Subject: straw filling and sealing machine

Hello,

We run bull stations for dairy herds and build our own laboratory and field equipment. We need a bench machine that takes empty semen straws, fills them with diluted semen, seals the open end, passes them one by one under our inkjet printer and collects them. We would build 40 a year and repair them ourselves. Parts and labour should stay under 15,000 euros a machine, without the printer.

The straws are medium ones, 0.5 ml, 133 mm long, 2.8 mm outside and 2.4 mm inside. One end has a factory plug that lets air through and closes when wetted. We need at least 13,500 good straws an hour, for about four hours a day on 200 days a year, and 1,000 straws to a load. Seals must not leak.

Semen comes in open vessels 66 mm across, of up to 400 ml. Between bulls, everything it touches on its way into the straw must come off without tools. It must not warm by more than 5 K on the way. The print head is 34 mm in diameter and has its own cabinet.

The bench space is 800 mm wide and 850 mm deep, including the vessel and whatever collects the straws, but not loose leads. A shelf hangs 600 mm above the bench. Two people carry the machine, so 55 kg is the limit.

The rooms are at 4 to 30 °C and have no compressed air. The supply is 230 V, and the machine itself may draw 300 W; separate cabinets have their own sockets. The electrics must meet EN 60204-1, with an emergency stop, and hands must be kept out of moving parts.

Kind regards,
Head of equipment

## Design

**How many straws at a time**

13,500 an hour is 3.75 a second. Filling and sealing need the straws at rest, so the machine steps and dwells. With a cam that moves for 150 degrees of a turn and rests for 210, two straws a step leave a dwell of 0.31 s. Two 0.1 s needle strokes, 0.05 s for a tube valve and a 30 degree safety margin leave under 0.02 s to fill. Eight straws at 10 mm pitch need a sealing tool over 70 mm wide. Four is the choice. At 64 steps a minute that gives 64 × 4 × 60 = 15,360 an hour, a dwell of 0.55 s and about 0.22 s of open flow.

**Folding the line to fit the bench**

Two toothed belts carry the straws crosswise in pockets 10 mm apart. From the feed chute to the discharge is 360 mm of belt. Laid flat, that would push everything ahead of it about 170 mm forward, to some 900 mm of depth. So the belts run in an upright loop: feed and filling on top, sealing on the front run, discharge at the bottom. Seen from the side, the horn and its slide lie inside the loop, and a cross conveyor takes the straws left to the printer and the bin.

All wheels of the loop hang on one 12 mm aluminium spine between the belts. Two outer side plates would be stiffer, but would trap the endless belts. Four bearing seats are bored in one set-up; the fifth sits in a sliding arm that tensions the belts.

**Stepping 40 mm exactly**

A 24-tooth T5 pulley moves the belt 120 mm a turn, so a three-stop cam indexer gives four pockets a step and locks in the dwell. A servo would have to place the pockets by its own control and hold them under power. The indexer's cam does both, so an ordinary 24 V gear motor with brake and encoder will do, which suits the price aim.

The motor gives 4 N m. At its fastest the output turns 1.76 × 120/150 = 1.41 times as fast as the cam, which leaves 2.8 N m, or about 2.4 after losses: 126 N at the pulley's 19.1 mm pitch radius. Accelerating the belts takes only a few newtons, so the rest is for friction. A ball-detent coupling lets go at 5 N m, below the indexer's 8 N m. It re-engages at one angle only, so the pockets stay in line with the needles.

**Filling without a pump to wash**

Four dosing pumps would be four more things to clean at each bull. Vacuum at the plugged end draws semen in until the plug wets and closes, so the straw meters itself. 0.5 ml in 0.22 s through a 1.4 mm needle bore (1.54 mm²) is 1.5 m/s.

Two heads close on the straws from both ends, each on four grooved rollers, along the same two 8 mm rods. Without compressed air, solenoids are the cheap way to move them. In line with the heads they would stand in the way of the tubes, so they sit at the rear and pull through 0.6 mm ropes over 24 mm sheaves, 40 rope diameters for about 3 million cycles a year. Each solenoid averages 25 N over its stroke, against a return spring that reaches 12.5 N at the closed end. The head stops on its block with each silicone seal squeezed 0.5 mm, and an oil damper takes the last 6 mm. With the power off, the springs draw the needles clear of the straws.

Funnels with 5.4 mm mouths centre the straw ends. The filling nozzles lie in open seats under an acetal plate, held by one stud and one hand knob. Slacken the knob and the plate slides off; nozzles, tubes and funnel comb lift out. Acetal also keeps the tube valve's heat from the nozzles.

**Sealing in a third of a second**

The sealing head needs 75 ms each way, which leaves about 0.32 s. Heat from a hot jaw takes about 0.2²/0.1 = 0.4 s to soak through a 0.2 mm PVC wall, before any cooling. Ultrasound heats the joint itself, so I use 40 kHz.

The titanium horn is 60 mm long, near the half wave of 5,000/(2 × 40) = 62.5 mm, and its 40 mm face spans four straws. A blade wider than the half wave tends to ring sideways, which also speaks against eight straws. A solenoid presses with about 200 N on 4 × 4.5 × 4.1 = 74 mm² of straw, or 2.7 MPa. It pushes 60 mm to one side of the horn, so at its 250 N peak the two guide blocks, 112 mm apart, take 250 × 60/112 = 134 N each.

A stop block on the spine halts the carriage with 0.3 mm left between horn and anvil. The anvil is hardened stainless on an aluminium post of 45 × 30 mm: 250 N at 91 mm gives 250 × 91/6,750 = 3.4 MPa at its foot and about 0.01 mm of bend. A fine-threaded plug sets the gap and two screws set the tilt.

**Getting straws in and out singly**

The hopper's walls are clear acrylic. An eccentric roller in its 29 degree ramp stirs the pile; below it the straws run down under a cover, in one layer, to a 3.4 mm chute, too narrow for two.

At the bottom, leaning fingers lift the straws out of their pockets into a 4.6 mm slot. They arrive in bursts of four, so they stack in a channel over two round belts. The gate is 68.1 mm above the bench; the lowest straw's top is at 65.9, its flattened end reaches up to about 68.0, and the next straw's top is at 68.6 or more, so one leaves at a time as drawn. But an upright end has only 0.1 mm to spare, and the weld spreads it by squeezing 0.4 mm of wall to 0.3. Before release the gate's height must be worked out again from measured ends and belts. At 500 rpm a 19 mm wheel radius gives 1 m/s, or 0.23 m for each 133 mm straw.

**Made forty times a year**

No mould pays at this volume. Frame plates are laser-cut or milled from 6061 and anodised; wheels, sleeves and shafts are turned. Guards, hood and tray are laser-cut and folded, with one rolled strip welded to the hood where a brake cannot follow its bowed front. Acetal parts are milled, turned or laser-cut. Indexer, motors, solenoids, converter, rail, pump and controls are bought.

**Wiring, assembly and repair**

The electrics hang in the box under the base, and leads rise through grommets. Hopper and hood each unplug at one connector. Vacuum passes a liquid trap just behind the door.

Conveyor and box walls go on the base first. The belt frame is built aside with its belts and dowelled on. The horn with its slide, the indexer and the rear frame follow, then the needle heads, set on gauge straws before the coupling is clamped, then the anvil on its post. Electrics, guards, hood and hopper come last. Changing a belt means taking off at least the hopper, the guards, and the needle head and wheels on its side; for the left one the indexer must also be drawn back and the partition moved aside, as the coupling's end sits 4.5 mm inside its hole.

**Check against the brief**

- Output: 15,360 an hour by the drive; feed and fill rates to be tested.
- Leak-free seals: to be tested. The weld ends on a stop, not on a force, so the squeeze varies with the straws' wall thickness.
- Load of 1,000: met; 12,100 mm² of hopper section at 2.8² mm² a straw holds about 1,500 brim-full.
- Vessel and print head: met on diameter; the bores are 66.8 and 34.2 mm. Whether the 290 mm filling tubes reach the floor of the tallest vessel, over its rim, is to be tested.
- Tool-free change: met on the filling side. The suction clamp, outside the semen's way in, needs a key.
- Warming under 5 K: to be tested; I expect about 3 K at the nozzles.
- Space: met, at 712 mm wide and 730 deep with bin and vessel, and 477 high.
- Mass: estimated at 43 kg; to be weighed.
- 300 W: likely met, to be measured at the peaks. The 24 V loads add up to 11.7 A, but not all at once: the solenoids of heads and horn, 5.5 A of it, pull only while the belts rest, when the index motor turns little but its cam. Without the motor's 2.5 A that makes (11.7 − 2.5) × 24 = 221 W, or about 245 W at the mains if the supply loses a tenth. This leaves 55 W for the idling motor, which would take 67 W at full load. The average is lower. The welding generator is a separate cabinet.
- No compressed air: met.
- Duty, 4 to 30 °C and EN 60204-1: to be tested. Stop button and door switch are fitted.
- Hands out of moving parts: missed in part. Guards cover the belts' upper front corner, their rear run and the welder's top and right side, but the front run and the needle heads stay open. Before release a clear guard must cover them, with a switch that stops the drives as the door's does; it has to open without tools at each change of bull and let the filling tubes through. The stirring roller can also be touched through the hopper's open top. Its soft lip gives way to a finger, but the hopper still needs a lid with a switch, which isn't in the model yet.
- Price: not costed; parts and labour have yet to be added up against the 15,000 euros, before release. The bought indexer, the solenoids and the mould-free parts serve it.

Trade-offs I accept: the bin holds about 700 straws under the conveyor, so it is emptied twice to a full hopper. Repairs to the electrics mean taking off the tray under the machine. Nobody should tip or prop up 43 kg for that, so before release a stand must be made that carries the machine by its base plate and leaves the tray free. The model still lacks this stand, and the clear guard and the hopper's lid with their switches. The vacuum regulator and its gauge sit behind the door, so the vacuum is set with the door open.

design.py (build123d, millimetres) builds the pieces and their assembly, and ends with product, the parts list, where each made piece names the folder of its shop programs. Its other words: bodies: what moves as one, the first standing still; joins: how the copies of a body hold; joints: a tree, each at 0 in the pose drawn; stops: copies that meet at the end of a range; couples: gears, screws, belts and cables; followers: pushed along until they touch; springs: their two ends; cables: drawn only; order: each copy with the way it comes from, and how far; show: about six seconds of the product at work; beside: lies by the product; yearly: how many are made in a year; spec: the ratings, loads, sizes and flows of such a product; drives: what moves each axis; tools: tool points with their payload; unit: two parts of one bought reducer or screw. Part 1 of 5:

FILE: design.py
"""X runs along the straws, Y to the back, Z up.

Plates that occur once are drawn on the machine's datum (middle of the straws, front edge of the base, bench); turned and repeated pieces about their own origin."""
import copy
import functools
import math

from build123d import *


# ---- Stock and fits
SHEET, BEND_R = 1.52, 1.6
PLATE_3, PLATE_5, PLATE_6, PLATE_8, PLATE_10 = 3.04, 4.76, 6.35, 7.94, 9.53
ACRYLIC = 6
LEAD_IN, BEARING_FIT, BOND_GAP = 0.4, 0.01, 0.03
CLINCH_HOLE, WALL_GROMMET, BASE_GROMMET, SOCKET_HOLE, PLUG_L = 4.2, 12, 28, 16.2, 32

# ---- Medium straw, 0.5 ml
STRAW_L, STRAW_D, STRAW_BORE, SEAL_L, SEAL_T = 133, 2.8, 2.4, 5, 0.3  # the weld squeezes two walls of 0.2
STRAW_END = STRAW_L / 2

# ---- Base and the box under it
BASE_TOP, BASE_T, BASE_RIGHT, BASE_BACK = 85, 12, 128, 575
BASE_UNDER = BASE_TOP - BASE_T
HOOD_LEFT = -341
BASE_LEFT = HOOD_LEFT + SHEET
BOW_X, BOW_R = -120, 1002  # the front edge bows from here to the left
BOX_LEFT, BOX_RIGHT, BOX_BACK, FOOT_H = -326, 102, 521, 18
TRAY_T = 0.91
FLOOR_TOP = FOOT_H + TRAY_T
BULKHEAD_Y, MIDDLE_Y, REAR_Y = 81, 274, BOX_BACK - PLATE_10
WALLS_Y = (BULKHEAD_Y, MIDDLE_Y, REAR_Y)  # walls in the box
LEGS = [(x, y) for y in (46, 490) for x in (-262, 38)]
FASCIA_Y, FASCIA_Z, FASCIA_BOW_X, FASCIA_R = 15, (FOOT_H + 2, BASE_UNDER - 0.5), -142, 780
KNOB_Z, KNOBS_X = 53, (-126, 57)
AMPLIFIERS_X, AMPLIFIER_Y = (-26, 110), 7

# ---- Straw belts: T5, 182 teeth, a pocket on every second tooth
PITCH, TOOTH_H, POCKETS, PULLEY_TEETH = 10, 1.2, 91, 24
PITCH_R = PULLEY_TEETH * PITCH / 2 / math.tau
ROOT_R, STRAW_R = 18.7, 21  # tooth root and straw centre, from a wheel's axis
BACK_R, VEE_W = STRAW_R + STRAW_D / 2, 7  # a pocket is one straw deep, so the next straw rides on the belt's back
IDLER_R = ROOT_R - TOOTH_H
BELT_X, BELT_W, RECESS_W = 28, 22, 4
FRONT_Y, TOP_Z = 80, 305  # straw centres on the front run and on the top run
TOP_FRONT, TOP_REAR = (FRONT_Y + STRAW_R, TOP_Z - STRAW_R), (307, TOP_Z - STRAW_R)
DRIVE, TENSION, LOW_FRONT = (342, 131), (290, 105), (FRONT_Y + STRAW_R, 104)  # the belts wrap the tension roller by 25 degrees
TAKE_UP, SLACKEN, TENSION_EAR = 4, 5, 24  # the roller's travel down takes up 1.8 mm of belt, its travel up lets out 2
IDLER_AXES = (TOP_FRONT, TOP_REAR, LOW_FRONT, TENSION)
SPINE_X, SPINE_T, SPINE_BACK = -16, 12, 392
SPINE_FACE, SPINE_MID = SPINE_X + SPINE_T, SPINE_X + SPINE_T / 2
SLEEVE_D, SLEEVE_HALF, SHAFT_D, IDLER_END = 26, 16, 10, 41  # bearing sleeves and shafts
SHIM_T, DRIVE_ENDS, INDEXER_NOSE = 0.5, (-61, 48), -63
TURN_HEX, TURN_DEPTH, TURN_DRILL = 5.05, 6, (4.9, 8)  # a 5 mm hexagon key (ISO 2936) turns the belts by hand, either way, past the coupling's detent
COUPLING_X, COUPLING_D, COUPLING_HUBS = (-75, -63, -53, -41), 40, (24, 30)  # keyed hub, detent, clamp hub
KEY_W, KEY_L, KEY_SINK, KEYS_X = 3, 20, 1.8, (BELT_X, -BELT_X)  # DIN 6885 A keys in one line
KEY_TOP = SHAFT_D / 2 - KEY_SINK + KEY_W
BACKING_Y, NOSE_T, NOSE_Z = FRONT_Y + 2, 12, (134, 254)
NOSE_Y = BACKING_Y + PLATE_3
STRIP_Z, STRIP_ANGLE, FINGER_X, FINGER_T, FINGER_FOOT = 118, 20, 48, 8, 10  # the straws are stripped between the belts and outside both
DECK_UNDER, DECK_TOP, DECK_Y, DECK_HALF = 291, TOP_Z - 1.7, (122, 286), 68
GUARD_Y, GUARD_T, GUARD_TOP = 72, 3, 315

# ---- Needle heads, drawn closed on the straws
NEEDLE_Y, NEEDLE_STROKE = 203, 20
NEEDLE_ROW = [(k - 1.5) * PITCH for k in range(4)]
ROD_D, ROD_Y, ROD_Z, ROD_HALF, ROD_CHAMFER = 8, 28, 268, 152, 0.5
BLOCK_X, BLOCK_UNDER = (46, 58), 260
BLOCK_MID = sum(BLOCK_X) / 2
ROLLERS = [(x, y) for x in (70, 102) for y in (-17, 17)]
ROLLER_H, CARRIAGE_Z, CARRIAGE_HALF, LUG_X = 10, (276, 284), 23, (79, 85)
FERRULE_HEAD, FERRULE_SHANK, FERRULE_D, FERRULE_HEX, TUBE_D, TUBE_BORE, NEEDLE_D, NEEDLE_IN = 12, 10, 7.94, 9, 4.5, 1.8, 1.7, 10
GRIP_BORE, FREE_BORE = 4.1, 4.6  # the ferrule squeezes the tube wall by a ninth, and only where the needle holds it open
RING_Z, RING_ROOT, RING_W = FERRULE_HEAD + 4, 6.5, 1.5  # the clamp presses on an O-ring 6.5 x 1, which beds the nozzle in its seat
SEAL_OUT, SEAL_X = 2.5, STRAW_END - 0.5  # the straw squeezes the tube's free end by a fifth
HOLDER_X = (SEAL_X + SEAL_OUT + FERRULE_HEAD, SEAL_X + SEAL_OUT + FERRULE_HEAD + FERRULE_SHANK)
HOLDER_HALF, SEAT_TOP, CLAMP_SPOTS = 28, TOP_Z + 4, [(sum(HOLDER_X) / 2, 23.5 * s) for s in (1, -1)]
FILLING_CLAMP_H, SUCTION_CLAMP_H, CLAMP_LEAD, CLAMP_SLOT, CLAMP_PLAY = 8, 5, 1, 6.2, 0.05  # the filling clamp slides under a stud at the rear and a knob in front
EAR_X, EAR_HALF, EAR_R, EAR_SPOTS = (HOLDER_X[1], 101), 45, 3, [(96, 38 * s) for s in (1, -1)]  # the filling clamp is held between the nozzles and the pinch
TONGUE_X, TONGUE_HALF, TONGUE_Z, HEEL_X = 48, 22, (296, 299), 63  # it carries the funnels just ahead of the filling needles' points
COMB_FOOT, COMB_TOP, COMB_PIN_D, COMB_PIN_L, COMB_PINS = 3, TOP_Z + 5, 3, 6, [(58, 10 * s) for s in (1, -1)]
FUNNEL_T, FUNNEL_D, FUNNEL_MOUTH = 2.8, 3, 5.4  # they catch a straw's end 1.3 off its place, and centre it within 0.1
TONGUE_WAY = TONGUE_Z[0] - 0.5
SADDLE_X, SADDLE_R, SADDLE_TOP, CHEEK_T = 116, 12, TOP_Z - 4.5, 4
PINCH_X, PINCH_HALF, PINCH_STROKE, PINCH_GAP = 103, 22, 4.8, 2.3  # the clamp gives 0.1, and two tube walls of 1.35 are squeezed by a ninth, with 15 N a tube
PINCH_Z = (SEAT_TOP + FILLING_CLAMP_H, SEAT_TOP + FILLING_CLAMP_H + 26)
PULL_Z, SHEAVE_X, SHEAVE_R, ROPE_GUIDE_R, ROPE_D = 256, 55, 12, 8, 0.6  # a 7 x 19 rope on a sheave of 40 diameters
PULL_X = SHEAVE_X - SHEAVE_R
SHEAVE_RIM, ROPE_KEEP, SHEAVE_GUARD_T, SHEAVE_GUARD_SPOTS = 1.5, 0.25, 8, [(SHEAVE_X, -SHEAVE_R), (50, -19)]  # the keepers stand closer to the rims than the rope is thick
ROPE_SLOT, ROPE_SEAT = 1.6, (3.2, 2)  # a ready-made rope hooks into the lug from below
BUMPER_T, SHOULDER_L = 3, 50  # return spring and stop
HEAD_DAMPER_D, HEAD_DAMPER_STROKE, HEAD_DAMPER_Z = 8, 6, sum(CARRIAGE_Z) / 2  # it takes the magnet's 0.4 J before the seals meet the straws
HEADS = [Pos(0, NEEDLE_Y), Pos(0, NEEDLE_Y) * Rot(0, 0, 180)]  # filling, suction

# ---- Hopper
HOPPER_IN, HOPPER_FRONT, HOPPER_TOP, HOPPER_EAR = STRAW_END + 1, 238, 474, 326
HOPPER_OUT, HEAD_SINK = HOPPER_IN + PLATE_6, 2.35
HOPPER_HEEL, HOPPER_LIP = (400, 319), (470, HOPPER_TOP)
CHUTE_Y, CHUTE_W, RAMP_Z, RAMP_ANGLE, RAMP_L, LIP_R = 268, 3.4, 326.5, 29, 186, 4.5
CHUTE_END = TOP_Z + 2.5  # it clears a straw that lies on a pocket's lips, and meets the next one at its middle
RAMP_COVER_V = (2, 50)  # along the ramp; the straws stay in one layer from the gate to the chute
RAMP_SET = 0.8  # the ramp slides so far either way along its slope, to set the chute on a gauge
PRESSER_Y, PRESSER_TOP, NOTCH_Y = 226, 334, 246
PRESSER_FOOT_X, PRESSER_FOOT_Y, PRESSER_FOOT_TOP = (HOPPER_IN + 0.2, HOPPER_IN + 5), (HOPPER_FRONT + 2, CHUTE_Y - CHUTE_W / 2), 313  # it stands on the deck
BRACKET_Y, BRACKET_SHIM_T = HOPPER_FRONT + 5, 0.91  # the shims are picked from 0.3 to 1.9 to suit the hopper's width
SLOT_X, SLOT_W, SLOT_Z, WASHER_T = 36, 15, (372, 453), 1.6
SHIELD_BAR_Z = SLOT_Z[0] + SLOT_W / 2
STIRRER, STIRRER_D, STIRRER_THROW, STIRRER_W = (330, 342), 27.6, 4.7, 30  # it lifts the pile by a straw, three times a cycle
WINDOW_V, LIP_V, LIP_T = (-13.5, 42), (15.5, 56), 2  # from the roller's axis up the ramp: steel stays 25 mm from its sweep, and a soft lip covers the rest
PADDLE, PADDLE_W, PADDLE_TIP, PADDLE_SWING = (274, 420), 20, 325, 1.5
KEEPER_X, KEEPER_H, KEEPER_T = 42, 7, 8
STANDOFF_L, STANDOFFS, LEAD_WAY = 40, [(8 * s, 19) for s in (1, -1)], (268, 346)  # the feed drives lie inside, clear of the straws
FEED_X, DIMPLE = HOPPER_IN - STANDOFF_L, 2
RAMP = Plane((0, CHUTE_Y + CHUTE_W / 2, RAMP_Z), x_dir=(1, 0, 0), z_dir=(0, -math.sin(math.radians(RAMP_ANGLE)), math.cos(math.radians(RAMP_ANGLE))))
BACK = Plane((0, *HOPPER_HEEL), x_dir=(1, 0, 0), z_dir=(0, HOPPER_HEEL[1] - HOPPER_LIP[1], HOPPER_LIP[0] - HOPPER_HEEL[0]))
GATE_FOOT = RAMP.from_local_coords((0, RAMP_COVER_V[1], CHUTE_W + ACRYLIC))
GATE_Y = GATE_FOOT.Y - ACRYLIC
STIRRER_V = RAMP.to_local_coords(Vector(0, *STIRRER)).Y

# ---- Welder, drawn open
WELD_X, WELD_Z, WELD_STROKE = 65, 176, 6
POST_X, POST_Y, POST_TOP = (50, 95), (14, 44), 206
ANVIL_FACE = FRONT_Y - STRAW_D / 2 - 0.1
HORN_FACE, HORN_L, HORN_BLADE, JAW_W = ANVIL_FACE + SEAL_T + WELD_STROKE, 60, 23, 6  # 40.0 kHz with its stud
TRIM_SHIM_T = 2  # it is peeled to suit the tuned horn's length
ADJUSTER_HEAD_D, ADJUSTER_HEAD_T, ADJUSTER_RELIEF_D, ADJUSTER_RELIEF_W = 34, 5, 22.4, 2  # the head reaches past the weld line and the anvil screws
ANVIL_BACK, ANVIL_H, ANVIL_LEAD = POST_Y[1] + 1 + ADJUSTER_HEAD_T, 54, 2
ROCKER_W, ROCKER_H = 3, 0.8
ADJUSTER_X, ADJUSTER_D, ADJUSTER_L, ADJUSTER_KNOB = 77, 24, 30, (14, 12)  # a turn moves the anvil 1 mm
STACK_D, STACK_BACK, CLAMPS_Y, CLAMP_T, CLAMP_EAR = 52, 280, (168, 228), 12, 31
RAIL_Y, RAIL_H, GUIDE_BLOCKS_Y = (115, 295), 10, (150, 262)  # MGN15 rail
SLIDE_X, SLIDE_BACK, PUSH_X = SPINE_FACE + 16, 315, 5
SLIDE_FACE = SLIDE_X + PLATE_6
LUG_Y = SLIDE_BACK - 12
STOP_Y, STOP_Z = (LUG_Y - WELD_STROKE - 24, LUG_Y - WELD_STROKE), (131, 158.5)  # the carriage's own stop sets the weld's thickness
WELD_DAMPER_D, WELD_DAMPER_STROKE, WELD_DAMPER_AT = 10, 7, (4, LUG_Y, 148)  # it holds the horn to 80 mm/s all the way
JOINT_L, PLUNGER_NOSE = 24, 385
COVER_TOP, COVER_RIGHT, COVER_RAIL_H = 247, 118, 14
COVER_RAIL_X = (COVER_RIGHT - SHEET - 10, COVER_RIGHT - SHEET)

# ---- Rear frame
PARTITION_X, SIDE_X, FRAME_TOP, FRAME_BACK = -80, 66, 285, 556
PARTITION_IN, BACK_Y, MAGNET_Y = PARTITION_X + PLATE_10, FRAME_BACK - 4 - PLATE_10, SPINE_BACK + PLATE_10
WELD_MAGNET_D, WELD_MAGNET_L, TAIL_Y, COLLAR_FLOOR = 76, 100, 526, 5
WELD_MAGNET_BACK = MAGNET_Y + WELD_MAGNET_L
PULL_MAGNET_W, PULL_MAGNET_Y, PULL_NOSE, ROPE_END = 41, (446, 511), 433, 425
PULL_TAIL, TAIL_D, TAIL_WASHER_T = 539, 5, 0.8  # a light spring on the tail keeps the rope taut
SHELF_TOP, SHELF_Y, LID_R = PULL_Z - PULL_MAGNET_W / 2, 420, 16
SHEAVES, ROPE_GUIDES = [[(s * (PULL_X + r), y) for s in (1, -1)] for r, y in ((SHEAVE_R, NEEDLE_Y + SHEAVE_R), (ROPE_GUIDE_R, SPINE_BACK + PLATE_10 / 2))]
SENSOR_H = 15
HEAD_SENSOR_X, HEAD_SENSOR_H, FLAG_D = PULL_X - 10, 8, 26  # the flag comes to 2 mm from it when the needles are fully back
BELT_GUARD_Y, BELT_ROOF_Y = (NEEDLE_Y + 40, SHELF_Y - 4), TOP_REAR[0] + 27
SOCKET, HOPPER_SOCKET = (528, 116), (445, 116)  # y, z
STACK_WAY = (54, WELD_Z)  # x, z of the converter's lead through the magnet plate
TRIP_Y, TRIP_WAY, AIR_WAY = DRIVE[0] - COUPLING_D / 2 - 7.5, (270, 102), ((415, 530), (105, 210))  # the coupling's trip switch, its lead's way and the magnets' air way in the partition

# ---- Hood, and what lies under it
HOOD_RIGHT, HOOD_TOP, HOOD_KNEE, HOOD_TAIL_Z = -71, FRAME_TOP + SHEET, 300, 245
DOOR_R, DOOR_Z, DOOR_LEFT, DOOR_SWING = BOW_R - 2, (BASE_TOP + 2, 253), -339, 110
BROW_Z, BROW_LEAN = 255, 32
HINGES_Z, HINGE_PITCH = (115, 228), 22
BUTTONS, PUSH_PAD, STOP_BUTTON = [(-150, 188), (-176, 133)], (-88, 220), (-308, 210)
STRIKER_T, PUSH_TRAVEL, TIE, LEAF_T = 1, 4, (-275, 160), 4.5  # behind the door
PRINT_X, CONVEYOR_Y, PRINT_D, PRINT_TOP, COLUMN_X, COLUMN_TOP = -220, 72, 34, 372, (-198, -178), 278
CAM_X, CAM_Z, INDEXER_Y, FLANGE_T, BRAKE_D = -125, DRIVE[1] + 45, (DRIVE[0] - 45, DRIVE[0] + 45), 8, 60
INDEXER_EARS = [(DRIVE[0] + s * y, z) for y, z in ((54, 120), (30, 226)) for s in (1, -1)]  # it draws back from the coupling to free the left belt
PHASE_Y, DOOR_SWITCH_Z = INDEXER_Y[0] - 14, 194
PUMP_X, PUMP_Z, FILTER, VALVE_Y, VALVE_Z = -255, 152, (-150, 140), 250, (185, 208)
VALVE_X, PORT_Z, GAUGE_Z, RISER_TOP = -105, sum(VALVE_Z) / 2, 206, 218
TRAP_X, TRAP_Y, TRAP_Z, TRAP_OUTLET_X = -116, (59, 101), (222, 245), -88  # the trap hangs just behind the door, with room for a hand round and under its bowl
BARBS_X, BARB_Z = (-120, -110, -130, -100), sum(TRAP_Z) / 2  # in the order of the suction needles, front to back
GROMMETS, HOOD_SOCKET = [(-195, 200), (-190, 470), (-48, 470), (28, HOPPER_SOCKET[0])], (-255, 175)
GLAND = (88, 492)

# ---- Cross conveyor
CONVEYOR_Z, CONVEYOR_R, ROUND_BELT_D, ROUND_BELT_GAP, WHEEL_W = 43, 19, 4, 4.5, 12
RIB_DROP = 1  # the rib between a wheel's two grooves ends so far under its rim
RIDE_Z = CONVEYOR_Z + CONVEYOR_R + math.sqrt((ROUND_BELT_D + STRAW_D) ** 2 - ROUND_BELT_GAP ** 2) / 2  # a straw's axis on the round belts
EYE_X, EYE_Z, AMPLIFIER_WAYS = PRINT_X + 44, round(RIDE_Z + STRAW_D / 4), [(x, 54) for x in (-66, 20)]  # the beam clears the belts and meets the straw
DROP_HALF, DROP_W, DROP_MOUTH, CHANNEL_T, CHANNEL_W = STRAW_END + 3, 4.6, 0.8, 8, 4.8  # one straw wide all the way down, with no ledge
CHANNEL_GATE, GATE_LEAD_D, GATE_LEAD_X = 3.1, 4.7, CHANNEL_W / 2 - DROP_HALF - 0.45  # the gate passes a weld tab that stands upright on a belt, and stops a second straw
DROP_Y = (CONVEYOR_Y - DROP_W / 2, CONVEYOR_Y + DROP_W / 2)
CONVEYOR_X = [-296 + 92 * k for k in range(5)]
SNUBS, SNUB_R = [(-250, 34), (-66, 34)], 12  # they wrap the belts round the wheels
CONVEYOR_STUDS = [(x, CONVEYOR_Z) for x in CONVEYOR_X[1:]] + SNUBS

# ---- Electrics in the box
BOARD_U, BOARD_V, BOARD_T, BOARD_Y, STANDOFF_H = (-88, 75), (-45, 65), 1.6, 345, 8
BOARD_HOLES = [(x, y) for x in (BOARD_U[0] + 5, BOARD_U[1] - 5) for y in (-40, 20)] + [(0, -5)]
BOARD = Pos(0, BOARD_Y, BASE_UNDER - STANDOFF_H) * Rot(0, 180, 0)
CHANNELS = ("brake", "pump", "valve", "conveyor", "weld", "suction", "filling", "stirrer", "paddle", "pinch")
OUTPUTS = {name: (58.5 - 13 * k, 39) for k, name in enumerate(CHANNELS)}
POWER_IN, FEEDS_IN, CONTROL_IN = (52, -37), (52, 58.5), (-21, -38)
SUPPLY, RELAY, CONTROLLER = ((-320, -100), (295, 357), 31), ((-215, -115), (385, 440), 24), ((-150, -2), (130, 230), 36)  # x, y, height
MOTOR_CONTROLLER = ((-150, -80), (455, 505), 24)
INLET_X, INLET_Z, EARTH, TRAY_EARTH, PORT = -225, 47, (-300, 440), (-305, 465), (-160, 44)

# ---- Beside the machine
BIN = Pos(-323, -139) * Rot(0, 0, 5.5)
BIN_W, BIN_L, BIN_FRONT_H, BIN_REAR_H, BIN_SHEET = 166, 230, 115, 92, 1.9
BIN_KNEE, BIN_LOW, BIN_SLOPE = (20, 32), 3, 20  # the floor falls away from the conveyor's end, so that 700 straws lie below it
VESSEL, HOLDER_D, HOLDER_H, VESSEL_D, VESSEL_TOP = (166, 146), 72, 100, 66, 141
VESSEL_SEAT, LEDGE = 80, 6  # the 290 mm filling tubes reach the floor of a vessel on this ledge

LEFT, RIGHT, FORE, AFT, DOWN, UP = (-1, 0, 0), (1, 0, 0), (0, -1, 0), (0, 1, 0), (0, 0, -1), (0, 0, 1)
SIDES = (1, -1)
CUT = Mode.SUBTRACT


# ---- Features
def side(x):
    """The sketch plane (y, z) at x; it extrudes to the right."""
    return Plane.YZ.offset(x)


def front(y):
    """The sketch plane (x, z) at y; it extrudes to the front."""
    return Plane.XZ.offset(-y)


def level(z):
    return Plane.XY.offset(z)


def facing(at, way):
    return Location(Plane(at, z_dir=way))


def blended(corners):
    """The closed wire through corners (u, v) or (u, v, radius)."""
    spots, turns = [Vector(*c[:2]) for c in corners], []
    for k, corner in enumerate(corners):
        at, radius = spots[k], corner[2] if len(corner) > 2 else 0
        back, on = (spots[k - 1] - at).normalized(), (spots[(k + 1) % len(spots)] - at).normalized()
        half = math.radians(back.get_angle(on)) / 2
        reach = radius / math.tan(half)
        turns.append((at + back * reach, at + (back + on).normalized() * (radius / math.sin(half) - radius), at + on * reach) if radius else (at,))
    arcs = [Edge.make_three_point_arc(*turn) for turn in turns if len(turn) == 3]
    return Wire(arcs + [Edge.make_line(a[-1], b[0]) for a, b in zip(turns, turns[1:] + turns[:1]) if (a[-1] - b[0]).length > 1e-6])


def outline(plane, corners):
    return plane * Face(blended(corners))


def oblong(us, vs, radius=0):
    return [(us[0], vs[0], radius), (us[1], vs[0], radius), (us[1], vs[1], radius), (us[0], vs[1], radius)]


def mirrored(half):
    """An outline that is symmetric about u = 0, from its right half."""
    return half + [(-c[0], *c[1:]) for c in reversed(half)]


def about(middle, size):
    return middle - size / 2, middle + size / 2


def slab(plane, corners, depth, mode=Mode.ADD):
    extrude(outline(plane, corners), depth, dir=plane.z_dir, mode=mode)


def block(xs, ys, zs, radius=0, mode=Mode.ADD):
    slab(level(zs[0]), oblong(xs, ys, radius), zs[1] - zs[0], mode)


def boss(at, way, diameter, length, mode=Mode.ADD):
    with Locations(facing(at, way)):
        Cylinder(diameter / 2, length, align=(Align.CENTER, Align.CENTER, Align.MIN), mode=mode)


def hole(at, way, diameter, depth):
    boss(at, way, diameter, depth, CUT)


def turned(profile, place=Location(), mode=Mode.ADD):
    """Revolves the corners (r, z) about the z of place."""
    plane = Plane(place)
    revolve(place * outline(Plane.XZ, profile), Axis(plane.origin, plane.z_dir), mode=mode)


def hexagon(z, across, height, mode=Mode.ADD):
    slab(level(z), [(across / math.sqrt(3) * math.cos(k * math.pi / 3), across / math.sqrt(3) * math.sin(k * math.pi / 3)) for k in range(6)], height, mode)


def drill_point(diameter, depth):
    return [(diameter / 2, depth), (0, depth + 0.3 * diameter)]


def reamed(at, way, diameter, depth, blind=False):
    """An H7 hole with a lead-in."""
    r = diameter / 2
    end = [(r - 0.05, depth), *drill_point(diameter - 0.1, depth + 1)] if blind else [(0, depth)]
    turned([(0, 0), (r + LEAD_IN, 0), (r, LEAD_IN), (r, depth), *end], facing(at, way), CUT)


def dowel_holes(spots, z, way, depth, blind=True):
    """The first hole locates; the second has room, and only clocks."""
    reamed((*spots[0], z), way, DOWEL_D, depth, blind)
    r = DOWEL_D / 2 + 0.05
    turned([(0, 0), (r + 0.3, 0), (r, 0.3), *(drill_point(2 * r, depth) if blind else [(r, depth), (0, depth)])], facing((*spots[1], z), way), CUT)


def folded(path, thickness=SHEET, radius=BEND_R):
    """The corners of a bent sheet's section: one face runs along path, the metal lies on its left. A third number is a bend's own inside radius."""
    spots = [Vector(*p[:2]) for p in path]
    ways = [(b - a).normalized() for a, b in zip(spots, spots[1:])]
    near, far = [], []
    for spot, point, a, b in zip(spots, path, ways[:1] + ways, ways + ways[-1:]):
        turn, inner = a.cross(b).Z, point[2] if len(point) > 2 else radius
        shift = Vector(-a.Y - b.Y, a.X + b.X) * (thickness / (1 + a.dot(b)))
        radii = (0, 0) if abs(turn) < 1e-9 else (inner + thickness, inner) if turn > 0 else (inner, inner + thickness)
        near.append((spot.X, spot.Y, radii[0]))
        far.append((spot.X + shift.X, spot.Y + shift.Y, radii[1]))
    return near + far[::-1]


def on_bow(x, z, apex=(BOW_X, BOW_R - DOOR_R), radius=DOOR_R):
    """A place on a bowed front, the door's unless another is named; its z points inward, its y down."""
    inward = Vector(apex[0] - x, math.sqrt(radius ** 2 - (x - apex[0]) ** 2), 0)
    return Location(Plane((x, apex[1] + radius - inward.Y, z), x_dir=inward.cross(Vector(UP)), z_dir=inward))


def point(place, *local):
    return tuple((place * Pos(*local)).position)


def heading(place, way):
    return tuple((place * Pos(*way)).position - place.position)


# ---- The belts' path
def belt_path(wheels):
    """The runs and wraps of a belt that goes counter-clockwise round wheels (u, v, radius); a negative radius lies outside the loop. Each is (length, centre or None, start, direction, radius)."""
    runs = []
    for (u0, v0, r0), (u1, v1, r1) in zip(wheels, wheels[1:] + wheels[:1]):
        span = math.hypot(u1 - u0, v1 - v0)
        angle = math.atan2(v1 - v0, u1 - u0) - math.asin((r1 - r0) / span)
        runs.append((math.sqrt(span ** 2 - (r1 - r0) ** 2), None, Vector(u0 + r0 * math.sin(angle), v0 - r0 * math.cos(angle)), angle, 0))
    path = []
    for run, after, (u, v, r) in zip(runs, runs[1:] + runs[:1], wheels[1:] + wheels[:1]):
        path += [run, (abs(r) * (math.copysign(1, r) * (after[3] - run[3]) % math.tau), Vector(u, v), None, run[3], r)]
    return path


def on_belt(path, s, along=0.0, out=0.0):
    """The point s along a belt's path, moved along its tangent and outward."""
    s %= sum(leg[0] for leg in path)
    for length, centre, start, angle, r in path:
        if s <= length + 1e-9:
            break
        s -= length
    angle += s / r if centre else 0
    way, normal = Vector(math.cos(angle), math.sin(angle)), Vector(math.sin(angle), -math.cos(angle))
    return (centre + normal * r if centre else start + way * s) + way * along + normal * out


STRAW_PATH = belt_path([(*axis, PITCH_R) for axis in (TOP_REAR, TOP_FRONT, LOW_FRONT, TENSION, DRIVE)])
FIRST_POCKET = (TOP_REAR[0] - CHUTE_Y) % PITCH
LOADED = [TOP_REAR[0] - CHUTE_Y + PITCH * k for k in range(37)]  # pockets from the chute to the stripper
STRAW_SPOTS = [tuple(on_belt(STRAW_PATH, s, 0, STRAW_R - PITCH_R))[:2] for s in LOADED]
OPEN_STRAWS = [spot for spot in STRAW_SPOTS if spot[1] > WELD_Z + 2 * PITCH]
SEALED_STRAWS = STRAW_SPOTS[len(OPEN_STRAWS):]
PULLEY_PHASE = math.degrees(STRAW_PATH[7][3] + (FIRST_POCKET - sum(leg[0] for leg in STRAW_PATH[:7])) / PITCH_R) % (-360 / PULLEY_TEETH)
DRIVE_AXIS = Pos(0, *DRIVE) * Rot(PULLEY_PHASE + 180, 0, 0)  # the keys face the inside of the loop; the coupling's clamp hub sets this angle to the indexer's dwell


# ---- Screws: those in metal are set with medium thread lock; acrylic, which it would craze, takes them dry
# d: pitch, clearance hole, key; then diameter and height of the cap, button and countersunk heads
METRIC = {3: (0.5, 3.4, 2.5, (5.5, 3), (5.7, 1.65), (6.72, 1.86)), 4: (0.7, 4.5, 3, (7, 4), (7.6, 2.2), (8.96, 2.48)),
          5: (0.8, 5.5, 4, (8.5, 5), (9.5, 2.75), (11.2, 3.1)), 6: (1, 6.6, 5, (10, 6), (10.5, 3.3), (13.44, 3.72)), 8: (1.25, 9, 6, (13, 8), (14, 4.4), (17.92, 4.96))}
CAP, BUTTON, FLAT, GRUB = "ISO4762", "ISO7380", "ISO10642", "ISO4026"


def thread(at, way, d, depth, through=False):
    """A tapped hole; a blind one is drilled on for the tap's lead."""
    pitch = METRIC[d][0]
    end = [(0, depth)] if through else [((d - pitch) / 2, depth), *drill_point(d - pitch, depth + 2 * pitch)]
    turned([(0, 0), (d / 2, 0), (d / 2, depth), *end], facing(at, way), CUT)


def listed_thread(at, way, d, length, male=False, pitch=None):
    return {"male": male, "d": d, "pitch": pitch or METRIC[d][0], "from": list(at), "to": list(Vector(at) + Vector(way) * length)}


@functools.cache
def make_screw(head, d, length):
    pitch, _, key, cap, button, flat = METRIC[d]
    r, tip = d / 2, 0.6 * pitch
    crown = {CAP: [(r, 0), (cap[0] / 2, 0), (cap[0] / 2, 0.9 * d), (cap[0] / 2 - 0.1 * d, d), (0, d)],
             BUTTON: [(r, 0), (button[0] / 2, 0), (button[0] / 2, 0.15 * button[1]), (0.36 * button[0], 0.75 * button[1]), (0.22 * button[0], button[1]), (0, button[1])],
             FLAT: [(r, -flat[1]), (flat[0] / 2, 0), (0, 0)], GRUB: [(r, 0), (0, 0)]}[head]
    with BuildPart() as screw:
        turned([(0, -length), (r - tip, -length), (r, tip - length), *crown])
        with BuildSketch(level(crown[-1][1])):
            RegularPolygon({CAP: key, GRUB: r}.get(head, 0.62 * d) / 2, 6, major_radius=False)
        extrude(amount=-0.4 * d, mode=CUT)
    return screw.part


class Screws:
    """Like screws at one joint. rows: (the way they go in, their seats); grip: what they pass before their thread; places: the copies of the group that they belong to."""
    all = []

    def __init__(self, name, head, d, length, grip, *rows, places=(Location(),)):
        self.name, self.head, self.d, self.length, self.grip, self.places = name, head, d, length, grip, places
        self.spots = [(Vector(seat), Vector(way)) for way, seats in rows for seat in seats]
        Screws.all.append(self)

    @property
    def each(self):
        """The screws of all copies of the group, for the plate that carries them all."""
        every = copy.copy(self)
        every.spots = [(Vector(point(place, *seat)), Vector(heading(place, way))) for place in self.places for seat, way in self.spots]
        return every

    def clear(self, sunk=0):
        """Cuts the clearance holes, countersunk or counterbored."""
        r, wide = METRIC[self.d][1] / 2, METRIC[self.d][5][0] / 2
        mouth = [(0, 0), (wide, 0), (r, wide - r)] if self.head == FLAT else [(0, -sunk), (self.d, -sunk), (self.d, 0), (r, 0)] if sunk else [(0, -0.1), (r, -0.1)]
        for seat, way in self.spots:
            turned([*mouth, (r, self.grip + 0.1), (0, self.grip + 0.1)], facing(seat, way), CUT)

    def slots(self, sunk, along, travel):
        """Cuts counterbored slots, in which the screws can move by travel either way."""
        for seat, way in self.spots:
            plane = Plane(seat, x_dir=along, z_dir=way)
            for start, depth, width in ((-sunk, sunk, 2 * self.d), (0, self.grip, METRIC[self.d][1])):
                slab(plane.offset(start), oblong(about(0, width + 2 * travel), about(0, width), width / 2), depth, CUT)

    def tap_to_bore(self, wall):
        """Cuts the holes of grub screws through that wall, into the bore."""
        for seat, way in self.spots:
            thread(seat + way * (self.length - wall), way, self.d, wall + 1.2, through=True)

    def tap(self, through=0):
        """Cuts the tapped holes: blind, or through that thickness."""
        for seat, way in self.spots:
            thread(seat + way * self.grip, way, self.d, through or self.length - self.grip + 2 * METRIC[self.d][0], bool(through))

    def nut_seats(self):
        """The places of self-clinching nuts, behind the sheet that the screws reach."""
        return [facing(seat + way * (self.grip + SHEET), way) for seat, way in self.spots]

    def clinch(self):
        for seat, way in self.spots:
            hole(seat + way * self.grip, way, CLINCH_HOLE, SHEET)

    def threads(self, through=0):
        return [listed_thread(seat + way * self.grip, way, self.d, through or self.length - self.grip + 2 * METRIC[self.d][0]) for seat, way in self.spots]

    def copies(self):
        return [place * facing(seat, -way) * make_screw(self.head, self.d, self.length) for place in self.places for seat, way in self.spots]

    def names(self, place=None):
        count = len(self.spots)
        return [f"{self.name}-{p * count + k + 1}" for p in range(len(self.places)) for k in range(count) if place in (None, p)]

    def steps(self, place=None):
        ways = {}
        for p, group in enumerate(self.places):
            for name, (_, way) in zip(self.names(p), self.spots):
                if place in (None, p):
                    ways.setdefault(tuple(round(v, 5) + 0.0 for v in heading(group, -way)), []).append(name)
        return [{"put": names, "from": list(way), "travel": self.length + 2} for way, names in ways.items()]


def both_sides(x, spots):
    """Two rows of screws that go inward from +x and -x, at spots (y, z)."""
    return (LEFT, [(x, *s) for s in spots]), (RIGHT, [(-x, *s) for s in spots])


def hopper_screws(name, d, length, spots):
    return Screws(name, BUTTON, d, length, PLATE_6 - HEAD_SINK, *both_sides(HOPPER_OUT - HEAD_SINK, spots))


def frame_screws(name, spots):
    return Screws(name, FLAT, 5, 20, PLATE_10, (RIGHT, [(PARTITION_X, *s) for s in spots]), (LEFT, [(SIDE_X + PLATE_10, *s) for s in spots]))


def from_below(spots, z=BASE_UNDER):
    return UP, [(*s, z) for s in spots]


def from_above(spots, z=BASE_TOP):
    return DOWN, [(*s, z) for s in spots]


def case_feet(case):
    return [(case[0][0] + 5, case[1][0] + 8), (case[0][1] - 5, case[1][1] - 8)]


ALONG_X = Rot(0, 90, 0)
IDLERS = [Pos(0, *axis) * Rot(-90 if axis[1] > WELD_Z else 90, 0, 0) * Rot(0, 90 * s, 0) for axis in IDLER_AXES for s in SIDES]
DRIVE_SHAFT, PULLEYS = DRIVE_AXIS * ALONG_X, [DRIVE_AXIS * Rot(0, 90 * s, 0) for s in SIDES]  # the keys lie toward their y
FINGERS = [Pos(s * FINGER_X, 0) for s in SIDES]
WHEELS = [facing((x, CONVEYOR_Y, z), AFT) for x, z in CONVEYOR_STUDS]
CLAMPS = [Pos(WELD_X, y, WELD_Z) for y in CLAMPS_Y]
HOPPER_SHAFTS = [Pos(0, *STIRRER) * ALONG_X, Pos(0, *PADDLE) * ALONG_X]
KEEPERS = [Pos(s * KEEPER_X, HOPPER_FRONT - SHEET - KEEPER_T / 2, PRESSER_TOP) for s in SIDES]
FASCIA_BLOCKS = [Pos(x, FASCIA_Y + SHEET, BASE_UNDER) for x in KNOBS_X]
AMPLIFIERS = [Pos(x, AMPLIFIER_Y, BASE_UNDER) for x in AMPLIFIERS_X]
PULL_MAGNETS = [Pos(s * PULL_X, 0, PULL_Z) for s in SIDES]
SENSORS = [Location(Plane((PUSH_X, BACK_Y, WELD_Z), x_dir=RIGHT, z_dir=FORE)), Location(Plane((PARTITION_X, PHASE_Y + 3, CAM_Z), x_dir=UP, z_dir=LEFT)),
           Location(Plane((PARTITION_IN, TRIP_Y, DRIVE[1]), x_dir=UP, z_dir=RIGHT))]  # horn back, cam phase, coupling tripped
HEAD_SENSORS = [Location(Plane((s * HEAD_SENSOR_X, MAGNET_Y, PULL_Z), x_dir=UP, z_dir=AFT)) for s in SIDES]
DOOR_EDGE = on_bow(DOOR_LEFT, 0)
KNUCKLE = point(DOOR_EDGE, -4, 0, SHEET + 1)[:2]
HINGES = [Pos(0, 0, z) for z in HINGES_Z]
LATCHES = [Pos(0, 0, z) for z in (PUSH_PAD[1], DOOR_SWITCH_Z)]
PARTITION_MID, SIDE_MID, MAGNET_MID = PARTITION_X + PLATE_10 / 2, SIDE_X + PLATE_10 / 2, SPINE_BACK + PLATE_10 / 2
DECK_MID = (DECK_UNDER + DECK_TOP) / 2

WALL_SCREWS = Screws("Wall screw", FLAT, 5, 20, BASE_T, from_above([(x, y + PLATE_10 / 2) for y in WALLS_Y for x in (-280, -140, 86)]))
TRAY_SCREWS = Screws("Tray screw", BUTTON, 4, 8, TRAY_T, *[(way, [(x, y + PLATE_10 / 2, z) for y in WALLS_Y for z in (30, 64)]) for way, x in ((LEFT, BOX_RIGHT), (RIGHT, BOX_LEFT))])
LEG_SCREWS = Screws("Leg screw", FLAT, 6, 25, BASE_T, from_above(LEGS))
SPINE_SCREWS = Screws("Spine screw", FLAT, 6, 25, BASE_T, from_below([(SPINE_MID, y) for y in (135, 235, 375)]))
POST_SCREWS = Screws("Post screw", FLAT, 6, 25, BASE_T, from_below([(x, 34) for x in (59, 86)]))
PARTITION_SCREWS = Screws("Partition screw", FLAT, 5, 20, BASE_T, from_below([(PARTITION_MID, y) for y in (36, 150, 255, 430, 535)]))
SIDE_SCREWS = Screws("Side plate screw", FLAT, 5, 20, BASE_T, from_below([(SIDE_MID, y) for y in (340, 428, 535)]))
COLUMN_SCREWS = Screws("Column screw", FLAT, 5, 20, BASE_T, from_below([(sum(COLUMN_X) / 2, CONVEYOR_Y + 8 * s) for s in SIDES]))
PUMP_FEET = [(PUMP_X + 40 * s, y) for s in SIDES for y in (315, 410)]
PUMP_SCREWS = Screws("Pump screw", FLAT, 5, 20, BASE_T, from_below(PUMP_FEET))
CASE_SCREWS = Screws("Case screw", CAP, 3, 8, 2, from_below([f for case in (SUPPLY, RELAY, CONTROLLER, MOTOR_CONTROLLER) for f in case_feet(case)], BASE_UNDER - 2))
BOARD_SPOTS = [point(BOARD, *h)[:2] for h in BOARD_HOLES]
BOARD_SCREWS = Screws("Board screw", CAP, 3, 16, STANDOFF_H + BOARD_T, from_below(BOARD_SPOTS, BASE_UNDER - STANDOFF_H - BOARD_T))
EARTH_SCREW = Screws("Earth screw", CAP, 4, 8, 1.5, from_below([EARTH], BASE_UNDER - 1.5))
TRAY_EARTH_SCREW = Screws("Tray earth screw", BUTTON, 4, 8, TRAY_T, from_below([TRAY_EARTH], FOOT_H))
INLET_SCREWS = Screws("Inlet screw", BUTTON, 3, 8, 2, (FORE, [(INLET_X + 29 * s, BOX_BACK + 2, INLET_Z) for s in SIDES]))
FASCIA_BLOCK_SCREWS = Screws("Fascia block screw", CAP, 4, 35, 29, from_below([(9 * s, 5) for s in SIDES], -29), places=FASCIA_BLOCKS)
AMPLIFIER_SCREWS = Screws("Amplifier screw", BUTTON, 3, 20, BASE_T, from_above([(8 * s, 0) for s in SIDES], BASE_T), places=AMPLIFIERS)
WHEEL_SCREWS = Screws("Wheel screw", CAP, 5, 20, BULKHEAD_Y - CONVEYOR_Y + 2.5, (UP, [(0, 0, -2.5)]), places=WHEELS)
CONVEYOR_MOTOR_SCREWS = Screws("Conveyor motor screw", FLAT, 3, 16, PLATE_10, (AFT, [(CONVEYOR_X[0] + 11 * a, BULKHEAD_Y, CONVEYOR_Z + 11 * b) for a in SIDES for b in SIDES]))
PULLEY_GRUB = Screws("Conveyor grub screw", GRUB, 4, 6, 0, (DOWN, [(CONVEYOR_X[0], CONVEYOR_Y - WHEEL_W / 2 - 4, CONVEYOR_Z + 9)]))
CHANNEL_SCREWS = Screws("Channel screw", CAP, 3, 12, CHANNEL_T, from_below([(60 * s, CONVEYOR_Y - 10) for s in SIDES], BASE_UNDER - CHANNEL_T))
EYE_SCREWS = Screws("Print sensor screw", BUTTON, 3, 12, 4, (AFT, [(EYE_X + 8 * s, BULKHEAD_Y - 4, EYE_Z + 3) for s in SIDES]))

IDLER_GRUBS = Screws("Idler grub screw", GRUB, 4, 10, 0, (FORE, [(0, SHAFT_D / 2 + 10, BELT_X)]), places=IDLERS)
HUB_GRUBS = Screws("Pulley grub screw", GRUB, 4, 10, 0, (FORE, [(0, KEY_TOP + 10, BELT_X)]), places=PULLEYS)
COUPLING_GRUBS = Screws("Coupling grub screw", GRUB, 4, 6, 0, (LEFT, [(SHAFT_D / 2 + 6, 0, COUPLING_X[0] + 8)]), places=[DRIVE_SHAFT])
COUPLING_SCREW = Screws("Coupling clamp screw", CAP, 4, 12, 5.5, (LEFT, [(5, 9.5, sum(COUPLING_X[2:]) / 2)]), places=[DRIVE_SHAFT])
FINGER_SCREWS = Screws("Finger screw", CAP, 3, 16, FINGER_FOOT, from_above([(0, y) for y in (95, 105)], BASE_TOP + FINGER_FOOT), places=FINGERS)
TENSION_SCREWS = Screws("Tension screw", CAP, 5, 20, PLATE_10 + 1, (LEFT, [(SPINE_FACE + PLATE_10 + 1, TENSION[0] + TENSION_EAR * s, TENSION[1] + 6) for s in SIDES]))
NOSE_SCREWS = Screws("Nose bar screw", FLAT, 4, 20, NOSE_T, (AFT, [(SPINE_MID, NOSE_Y, z) for z in (160, 225)]))
BACKING_SCREWS = Screws("Backing screw", FLAT, 3, 10, PLATE_3, (AFT, [(9 * s, BACKING_Y, z) for s in SIDES for z in (140, 183, 246)]))
DECK_SCREWS = Screws("Deck screw", FLAT, 5, 20, DECK_TOP - DECK_UNDER, from_above([(SPINE_MID, y) for y in (140, NEEDLE_Y, 268)], DECK_TOP))
BLOCK_SCREWS = Screws("Rod block screw", FLAT, 4, 12, TONGUE_WAY - DECK_UNDER, from_above([(BLOCK_MID, 17 * s) for s in SIDES], TONGUE_WAY), places=HEADS)
ROD_GRUBS = Screws("Rod grub screw", GRUB, 4, 6, 0, (UP, [(BLOCK_MID, ROD_Y * s, ROD_Z - ROD_D / 2 - 6) for s in SIDES]), places=HEADS)
SHEAVE_SCREWS = Screws("Sheave screw", CAP, 3, 16, 8, from_below(SHEAVES, PULL_Z - 4), from_above(ROPE_GUIDES, PULL_Z + 4))
SHEAVE_GUARD_SCREWS = Screws("Sheave guard screw", CAP, 3, 16, SHEAVE_GUARD_T, from_below([(s * x, NEEDLE_Y + y) for s in SIDES for x, y in SHEAVE_GUARD_SPOTS], BLOCK_UNDER - SHEAVE_GUARD_T))
ROLLER_SCREWS = Screws("Roller screw", CAP, 4, 20, CARRIAGE_Z[0] - ROD_Z + ROLLER_H / 2, from_below(ROLLERS, ROD_Z - ROLLER_H / 2), places=HEADS)
HOLDER_SCREWS = Screws("Holder screw", FLAT, 4, 16, CARRIAGE_Z[1] - CARRIAGE_Z[0], from_below([(93, 7 * s) for s in SIDES], CARRIAGE_Z[0]), places=HEADS)
CHEEK_SPOTS = [(87, 290), (106, 290)]
CHEEK_SCREWS = Screws("Cheek screw", BUTTON, 3, 10, CHEEK_T, *[((0, -s, 0), [(x, s * (HOLDER_HALF + CHEEK_T), z) for x, z in CHEEK_SPOTS]) for s in SIDES], places=HEADS)
PINCH_SCREWS = Screws("Pinch valve screw", FLAT, 3, 16, FILLING_CLAMP_H, from_below([(PINCH_X + 9 * a, 16 * b) for a in SIDES for b in SIDES], SEAT_TOP), places=HEADS[:1])
SUCTION_CLAMP_SCREWS = Screws("Suction clamp screw", BUTTON, 4, 12, SUCTION_CLAMP_H, from_above(CLAMP_SPOTS, SEAT_TOP + SUCTION_CLAMP_H), places=HEADS[1:])
ARM_SCREWS = Screws("Guard arm screw", BUTTON, 4, 16, PLATE_8, *both_sides(DECK_HALF + PLATE_8, [(y, DECK_MID) for y in (131, 148)]))
GUARD_SCREWS = Screws("Guard screw", BUTTON, 3, 10, GUARD_T, (AFT, [(s * (DECK_HALF + PLATE_8 / 2), GUARD_Y, DECK_MID) for s in SIDES]))

BRACKET_FOOT_SCREWS = Screws("Bracket foot screw", BUTTON, 4, 16, PLATE_6 + BRACKET_SHIM_T, *both_sides(HOPPER_OUT + PLATE_6, [(y, DECK_MID) for y in (256, 284, 312)]))
BRACKET_SCREWS = Screws("Bracket screw", BUTTON, 3, 12, PLATE_6, *both_sides(HOPPER_OUT + PLATE_6, [(250, z) for z in (340, 366, 400)]))
PRESSER_SCREWS = hopper_screws("Presser screw", 4, 12, [(y, 325) for y in (245, 259)])
RAMP_SCREWS = hopper_screws("Ramp screw", 3, 8, [point(RAMP.location, 0, v, -8)[1:] for v in (28, 100, 162)])
RAMP_COVER_SCREWS = hopper_screws("Ramp cover screw", 3, 10, [point(RAMP.location, 0, v, CHUTE_W + ACRYLIC / 2)[1:] for v in (18, 40)])
GATE_SCREWS = hopper_screws("Gate wall screw", 3, 10, [(GATE_Y + ACRYLIC / 2, z) for z in (378, 460)])
BACK_SCREWS = hopper_screws("Hopper back screw", 3, 10, [point(BACK.location, 0, v, 3 + ACRYLIC / 2)[1:] for v in (10, 85, 158)])
BAR_SCREWS = hopper_screws("Hopper bar screw", 3, 10, [(HOPPER_FRONT + y, HOPPER_TOP - 6) for y in (8, 17)])
SHIELD_SCREWS = Screws("Shield screw", BUTTON, 3, 6, SHEET, from_above([(45 * s, HOPPER_FRONT + 12) for s in SIDES], HOPPER_TOP + SHEET))
SHIELD_BAR_SCREWS = hopper_screws("Shield bar screw", 3, 10, [(HOPPER_FRONT + y, SHIELD_BAR_Z) for y in (7, 16)])
SLOT_SCREWS = Screws("Shield slot screw", BUTTON, 6, 12, WASHER_T + SHEET, (AFT, [(SLOT_X * s, HOPPER_FRONT - SHEET - WASHER_T, SHIELD_BAR_Z) for s in SIDES]))
KEEPER_SCREWS = Screws("Keeper screw", CAP, 3, 12, KEEPER_H - 3, from_above([(5.5 * s, 0) for s in SIDES], KEEPER_H - 3), places=KEEPERS)
FEED_DRIVE_SCREWS = Screws("Feed drive screw", BUTTON, 3, 6, PLATE_3, (UP, [(0, 8.5 * s, FEED_X - PLATE_3) for s in SIDES]), places=HOPPER_SHAFTS)
DRIVE_PLATE_SCREWS = Screws("Drive plate screw", BUTTON, 3, 8, PLATE_3, from_below(STANDOFFS, FEED_X - PLATE_3), places=HOPPER_SHAFTS)
STANDOFF_SCREWS = Screws("Standoff screw", BUTTON, 3, 8, PLATE_6 - HEAD_SINK, from_above(STANDOFFS, HOPPER_OUT - HEAD_SINK), places=HOPPER_SHAFTS)
FEED_SHAFT_GRUBS = Screws("Feed shaft grub screw", GRUB, 3, 3, 0, (FORE, [(0, SHAFT_D / 2, FEED_X - 8)]), places=HOPPER_SHAFTS)
STIRRER_GRUB = Screws("Roller grub screw", GRUB, 4, 10 + DIMPLE, 0, (RIGHT, [(-SHAFT_D / 2 - 10, 0, 0)]), places=HOPPER_SHAFTS[:1])
PADDLE_GRUB = Screws("Paddle grub screw", GRUB, 4, 8 + DIMPLE, 0, (DOWN, [(0, PADDLE[0], PADDLE[1] + SHAFT_D / 2 + 8)]))
DETECTOR_SCREWS = Screws("Straw sensor screw", CAP, 3, 16, 10, (AFT, [(5 * s, NOTCH_Y - 10, 316) for s in SIDES]))

RAIL_SCREWS = Screws("Rail screw", CAP, 3, 12, 5.5, (LEFT, [(SPINE_FACE + 5.5, RAIL_Y[0] + 10 + 40 * k, WELD_Z) for k in range(5)]))
GUIDE_BLOCKS = [Pos(0, y, WELD_Z) for y in GUIDE_BLOCKS_Y]
SLIDE_SCREWS = Screws("Slide screw", CAP, 3, 10, PLATE_6, (LEFT, [(SLIDE_FACE, 10 * a, 12.5 * b) for a in SIDES for b in SIDES]), places=GUIDE_BLOCKS)
SADDLE_SCREWS = Screws("Saddle screw", FLAT, 5, 16, PLATE_6, (RIGHT, [(SLIDE_X - WELD_X, CLAMP_T / 2, 25 * s) for s in SIDES]), places=CLAMPS)
CAP_SCREWS = Screws("Stack cap screw", CAP, 5, 30, 20.5, (LEFT, [(20, CLAMP_T / 2, CLAMP_EAR * s) for s in SIDES]), places=CLAMPS)
LUG_SCREWS = Screws("Lug screw", CAP, 5, 16, PLATE_6, (LEFT, [(SLIDE_FACE, (LUG_Y + SLIDE_BACK) / 2, WELD_Z + 14 * s) for s in SIDES]))
STOP_BLOCK_SCREWS = Screws("Stop block screw", FLAT, 4, 25, SLIDE_X - 1 - SPINE_FACE, (LEFT, [(SLIDE_X - 1, sum(STOP_Y) / 2 + 6 * s, STOP_Z[0] + 6) for s in SIDES]))
ANVIL_SCREWS = Screws("Anvil screw", CAP, 5, 40, ANVIL_BACK + ROCKER_H - POST_Y[0] - 5, (AFT, [(WELD_X + 3, POST_Y[0] + 5, WELD_Z + 20 * s) for s in SIDES]))
COVER_RAIL_SCREWS = Screws("Cover rail screw", CAP, 4, 20, COVER_RAIL_H, from_above([(sum(COVER_RAIL_X) / 2, y) for y in (190, 294)], BASE_TOP + COVER_RAIL_H))
COVER_SCREWS = Screws("Stack cover screw", BUTTON, 4, 8, SHEET, (LEFT, [(COVER_RIGHT, y, BASE_TOP + COVER_RAIL_H / 2) for y in (178, 242, 306)]))
HORN_GUARD_SCREWS = Screws("Horn guard screw", BUTTON, 3, 6, SHEET, from_above([(x, 153) for x in (51, 66)], COVER_TOP))
COLLAR_SCREW = Screws("Collar screw", FLAT, 6, 12, COLLAR_FLOOR, (FORE, [(PUSH_X, TAIL_Y, WELD_Z)]))

WELD_MAGNET_SCREWS = Screws("Weld magnet screw", FLAT, 5, 16, PLATE_10, (AFT, [(PUSH_X + 31 * a, SPINE_BACK, WELD_Z + 31 * b) for a in SIDES for b in SIDES]))
SPINE_END_SCREWS = Screws("Spine end screw", CAP, 6, 20, PLATE_10, (FORE, [(SPINE_MID, MAGNET_Y, z) for z in (118, 228)]))
PULL_MAGNET_SCREWS = Screws("Pull magnet screw", FLAT, 4, 16, PLATE_10, from_below([(14 * s, y) for s in SIDES for y in (456, 501)], -PULL_MAGNET_W / 2 - PLATE_10), places=PULL_MAGNETS)
TAIL_SCREWS = Screws("Tail screw", BUTTON, 3, 8, TAIL_WASHER_T, (FORE, [(0, PULL_TAIL + TAIL_WASHER_T, 0)]), places=PULL_MAGNETS)
MAGNET_PLATE_SCREWS = frame_screws("Magnet plate screw", [(MAGNET_MID, z) for z in (100, 216)])
SHELF_SCREWS = frame_screws("Shelf screw", [(y, SHELF_TOP - PLATE_10 / 2) for y in (438, 528)])
BACK_PLATE_SCREWS = frame_screws("Back plate screw", [(BACK_Y + PLATE_10 / 2, z) for z in (115, 205)])
SENSOR_SCREWS = Screws("Sensor screw", FLAT, 3, 16, PLATE_10, (UP, [(8 * s, 0, -PLATE_10) for s in SIDES]), places=SENSORS)
HEAD_SENSOR_SCREWS = Screws("Head sensor screw", FLAT, 3, 16, HEAD_SENSOR_H, from_above([(8 * s, 0) for s in SIDES], HEAD_SENSOR_H), places=HEAD_SENSORS)
BELT_GUARD_SCREWS = Screws("Belt guard screw", BUTTON, 4, 8, SHEET, (LEFT, [(SIDE_X + PLATE_10 + SHEET, y, 220) for y in (340, 380)]), from_above([(PARTITION_MID, 375)], HOOD_TOP))
LID_SCREWS = Screws("Lid screw", BUTTON, 4, 8, SHEET, from_above([(x, y) for x in (PARTITION_MID, SIDE_MID) for y in (484, 528)], HOOD_TOP))
INDEXER_SCREWS = Screws("Indexer screw", CAP, 6, 16, FLANGE_T, (RIGHT, [(PARTITION_X - FLANGE_T, *ear) for ear in INDEXER_EARS]))
MOTOR_SCREWS = Screws("Motor screw", CAP, 5, 55, 45, (FORE, [(CAM_X + 33 * a, INDEXER_Y[1] + 45, CAM_Z + 33 * b) for a in SIDES for b in SIDES]))
PHASE_GRUB = Screws("Phase cam grub screw", GRUB, 4, 8, 0, (DOWN, [(CAM_X, PHASE_Y + PLATE_8 / 2, CAM_Z + 14)]))
FILTER_SCREWS = Screws("Filter screw", FLAT, 4, 16, PLATE_10, (LEFT, [(PARTITION_IN, FILTER[1] + 10 * s, 165) for s in SIDES]))
TRAP_SCREWS = Screws("Trap screw", FLAT, 4, 16, PLATE_10, (LEFT, [(PARTITION_IN, sum(TRAP_Y) / 2 + 12 * s, BARB_Z) for s in SIDES]))
VALVE_SCREWS = Screws("Valve screw", FLAT, 4, 16, PLATE_10, (LEFT, [(PARTITION_IN, VALVE_Y + 8 * s, PORT_Z) for s in SIDES]))
LATCH_SCREWS = Screws("Latch screw", FLAT, 3, 16, PLATE_10, (LEFT, [(PARTITION_IN, y, 0) for y in (18, 34)]), places=LATCHES)
PRINT_CLAMP_SCREWS = Screws("Print clamp screw", CAP, 5, 25, 14, from_above([(sum(COLUMN_X) / 2, CONVEYOR_Y + 8 * s) for s in SIDES], COLUMN_TOP + 14))
PRINT_GRUB = Screws("Print head grub screw", GRUB, 5, 6, 0, (FORE, [(PRINT_X, CONVEYOR_Y + PRINT_D / 2 + 6, COLUMN_TOP + 14)]))
HOOD_TOP_SCREWS = Screws("Hood top screw", BUTTON, 3, 8, SHEET, from_above([(PARTITION_MID - 1, 52)], HOOD_TOP))
HOOD_SIDE_SCREWS = Screws("Hood side screw", BUTTON, 4, 8, SHEET, (RIGHT, [(HOOD_LEFT, y, BASE_TOP - BASE_T / 2) for y in (130, 330, 520)]))
HOOD_BACK_SCREWS = Screws("Hood back screw", BUTTON, 4, 8, SHEET, from_above([(x, FRAME_BACK + 9) for x in (-300, -110)], BASE_TOP + SHEET))
HINGE_SCREWS = Screws("Hinge screw", BUTTON, 3, 8, 2 + SHEET, (RIGHT, [(HOOD_LEFT - 2, KNUCKLE[1] + 13, HINGE_PITCH / 2 * s) for s in SIDES]), places=HINGES)
DOOR_SCREWS = Screws("Door screw with thread lock", BUTTON, 4, 6, SHEET, (heading(DOOR_EDGE, UP), [point(DOOR_EDGE, 6, -HINGE_PITCH / 2 * s, 0) for s in SIDES]), places=HINGES)

DOWELS = [(SPINE_MID, 155), (SPINE_MID, 335), (72.5, 21), (72.5, 37)]  # spine and anvil post on the base
DECK_DOWELS = [(SPINE_MID, 160), (SPINE_MID, 250)]
DOWEL_D, DOWEL_L = 4, 16
GUIDE_PINS, GUIDE_PIN_DS, GUIDE_KNOB = [(27 * s, 50) for s in SIDES], (DOWEL_D, 5), (0, 50)  # the pins differ, so that the drop guide seats one way only


# ---- Base, box and cross conveyor
def make_base_plate():
    with BuildPart() as part:
        block((BASE_LEFT, BASE_RIGHT), (0, BASE_BACK), (BASE_UNDER, BASE_TOP))
        with BuildSketch(level(BASE_UNDER)):
            add(outline(Plane.XY, oblong((BASE_LEFT, BOW_X), (0, 50))))
            with Locations((BOW_X, BOW_R)):
                Circle(BOW_R, mode=CUT)
        extrude(amount=BASE_T, mode=CUT)
        for x, y, radius in ((BASE_RIGHT, 0, 3), (BASE_RIGHT, BASE_BACK, 30), (BASE_LEFT, BASE_BACK, 6)):
            fillet(part.edges().filter_by(Axis.Z).sort_by_distance((x, y, BASE_TOP))[0], radius)
        block((-DROP_HALF, DROP_HALF), DROP_Y, (BASE_UNDER, BASE_TOP), DROP_W / 2, CUT)  # the straws drop through here
        chamfer(part.edges(Select.LAST).group_by(Axis.Z)[-1], DROP_MOUTH)
        for s in SIDES:
            block(about(s * (BELT_X + 1), BELT_W + 4), (FRONT_Y, TENSION[0] + 40), (BASE_TOP - TAKE_UP - 4, BASE_TOP), 6, CUT)
        hole((PRINT_X, CONVEYOR_Y, BASE_TOP), DOWN, 22, BASE_T)
        for spot in GROMMETS:
            hole((*spot, BASE_TOP), DOWN, BASE_GROMMET, BASE_T)
        hole((*GLAND, BASE_TOP), DOWN, 12, BASE_T)  # M12 x 1.5
        hole((*HOOD_SOCKET, BASE_TOP), DOWN, SOCKET_HOLE, BASE_T)
        for screws in (WALL_SCREWS, LEG_SCREWS, SPINE_SCREWS, POST_SCREWS, PARTITION_SCREWS, SIDE_SCREWS, COLUMN_SCREWS, PUMP_SCREWS, AMPLIFIER_SCREWS.each):
            screws.clear()
        for screws in (CASE_SCREWS, BOARD_SCREWS, FASCIA_BLOCK_SCREWS.each, FINGER_SCREWS.each, COVER_RAIL_SCREWS, HOOD_SIDE_SCREWS, HOOD_BACK_SCREWS, EARTH_SCREW, CHANNEL_SCREWS):
            screws.tap()
        thread((*GUIDE_KNOB, BASE_TOP), DOWN, 5, BASE_T, through=True)
        for spot, d in [(spot, DOWEL_D) for spot in DOWELS] + list(zip(GUIDE_PINS, GUIDE_PIN_DS)):
            reamed((*spot, BASE_TOP), DOWN, d, DOWEL_L / 2, blind=True)
    return part.part
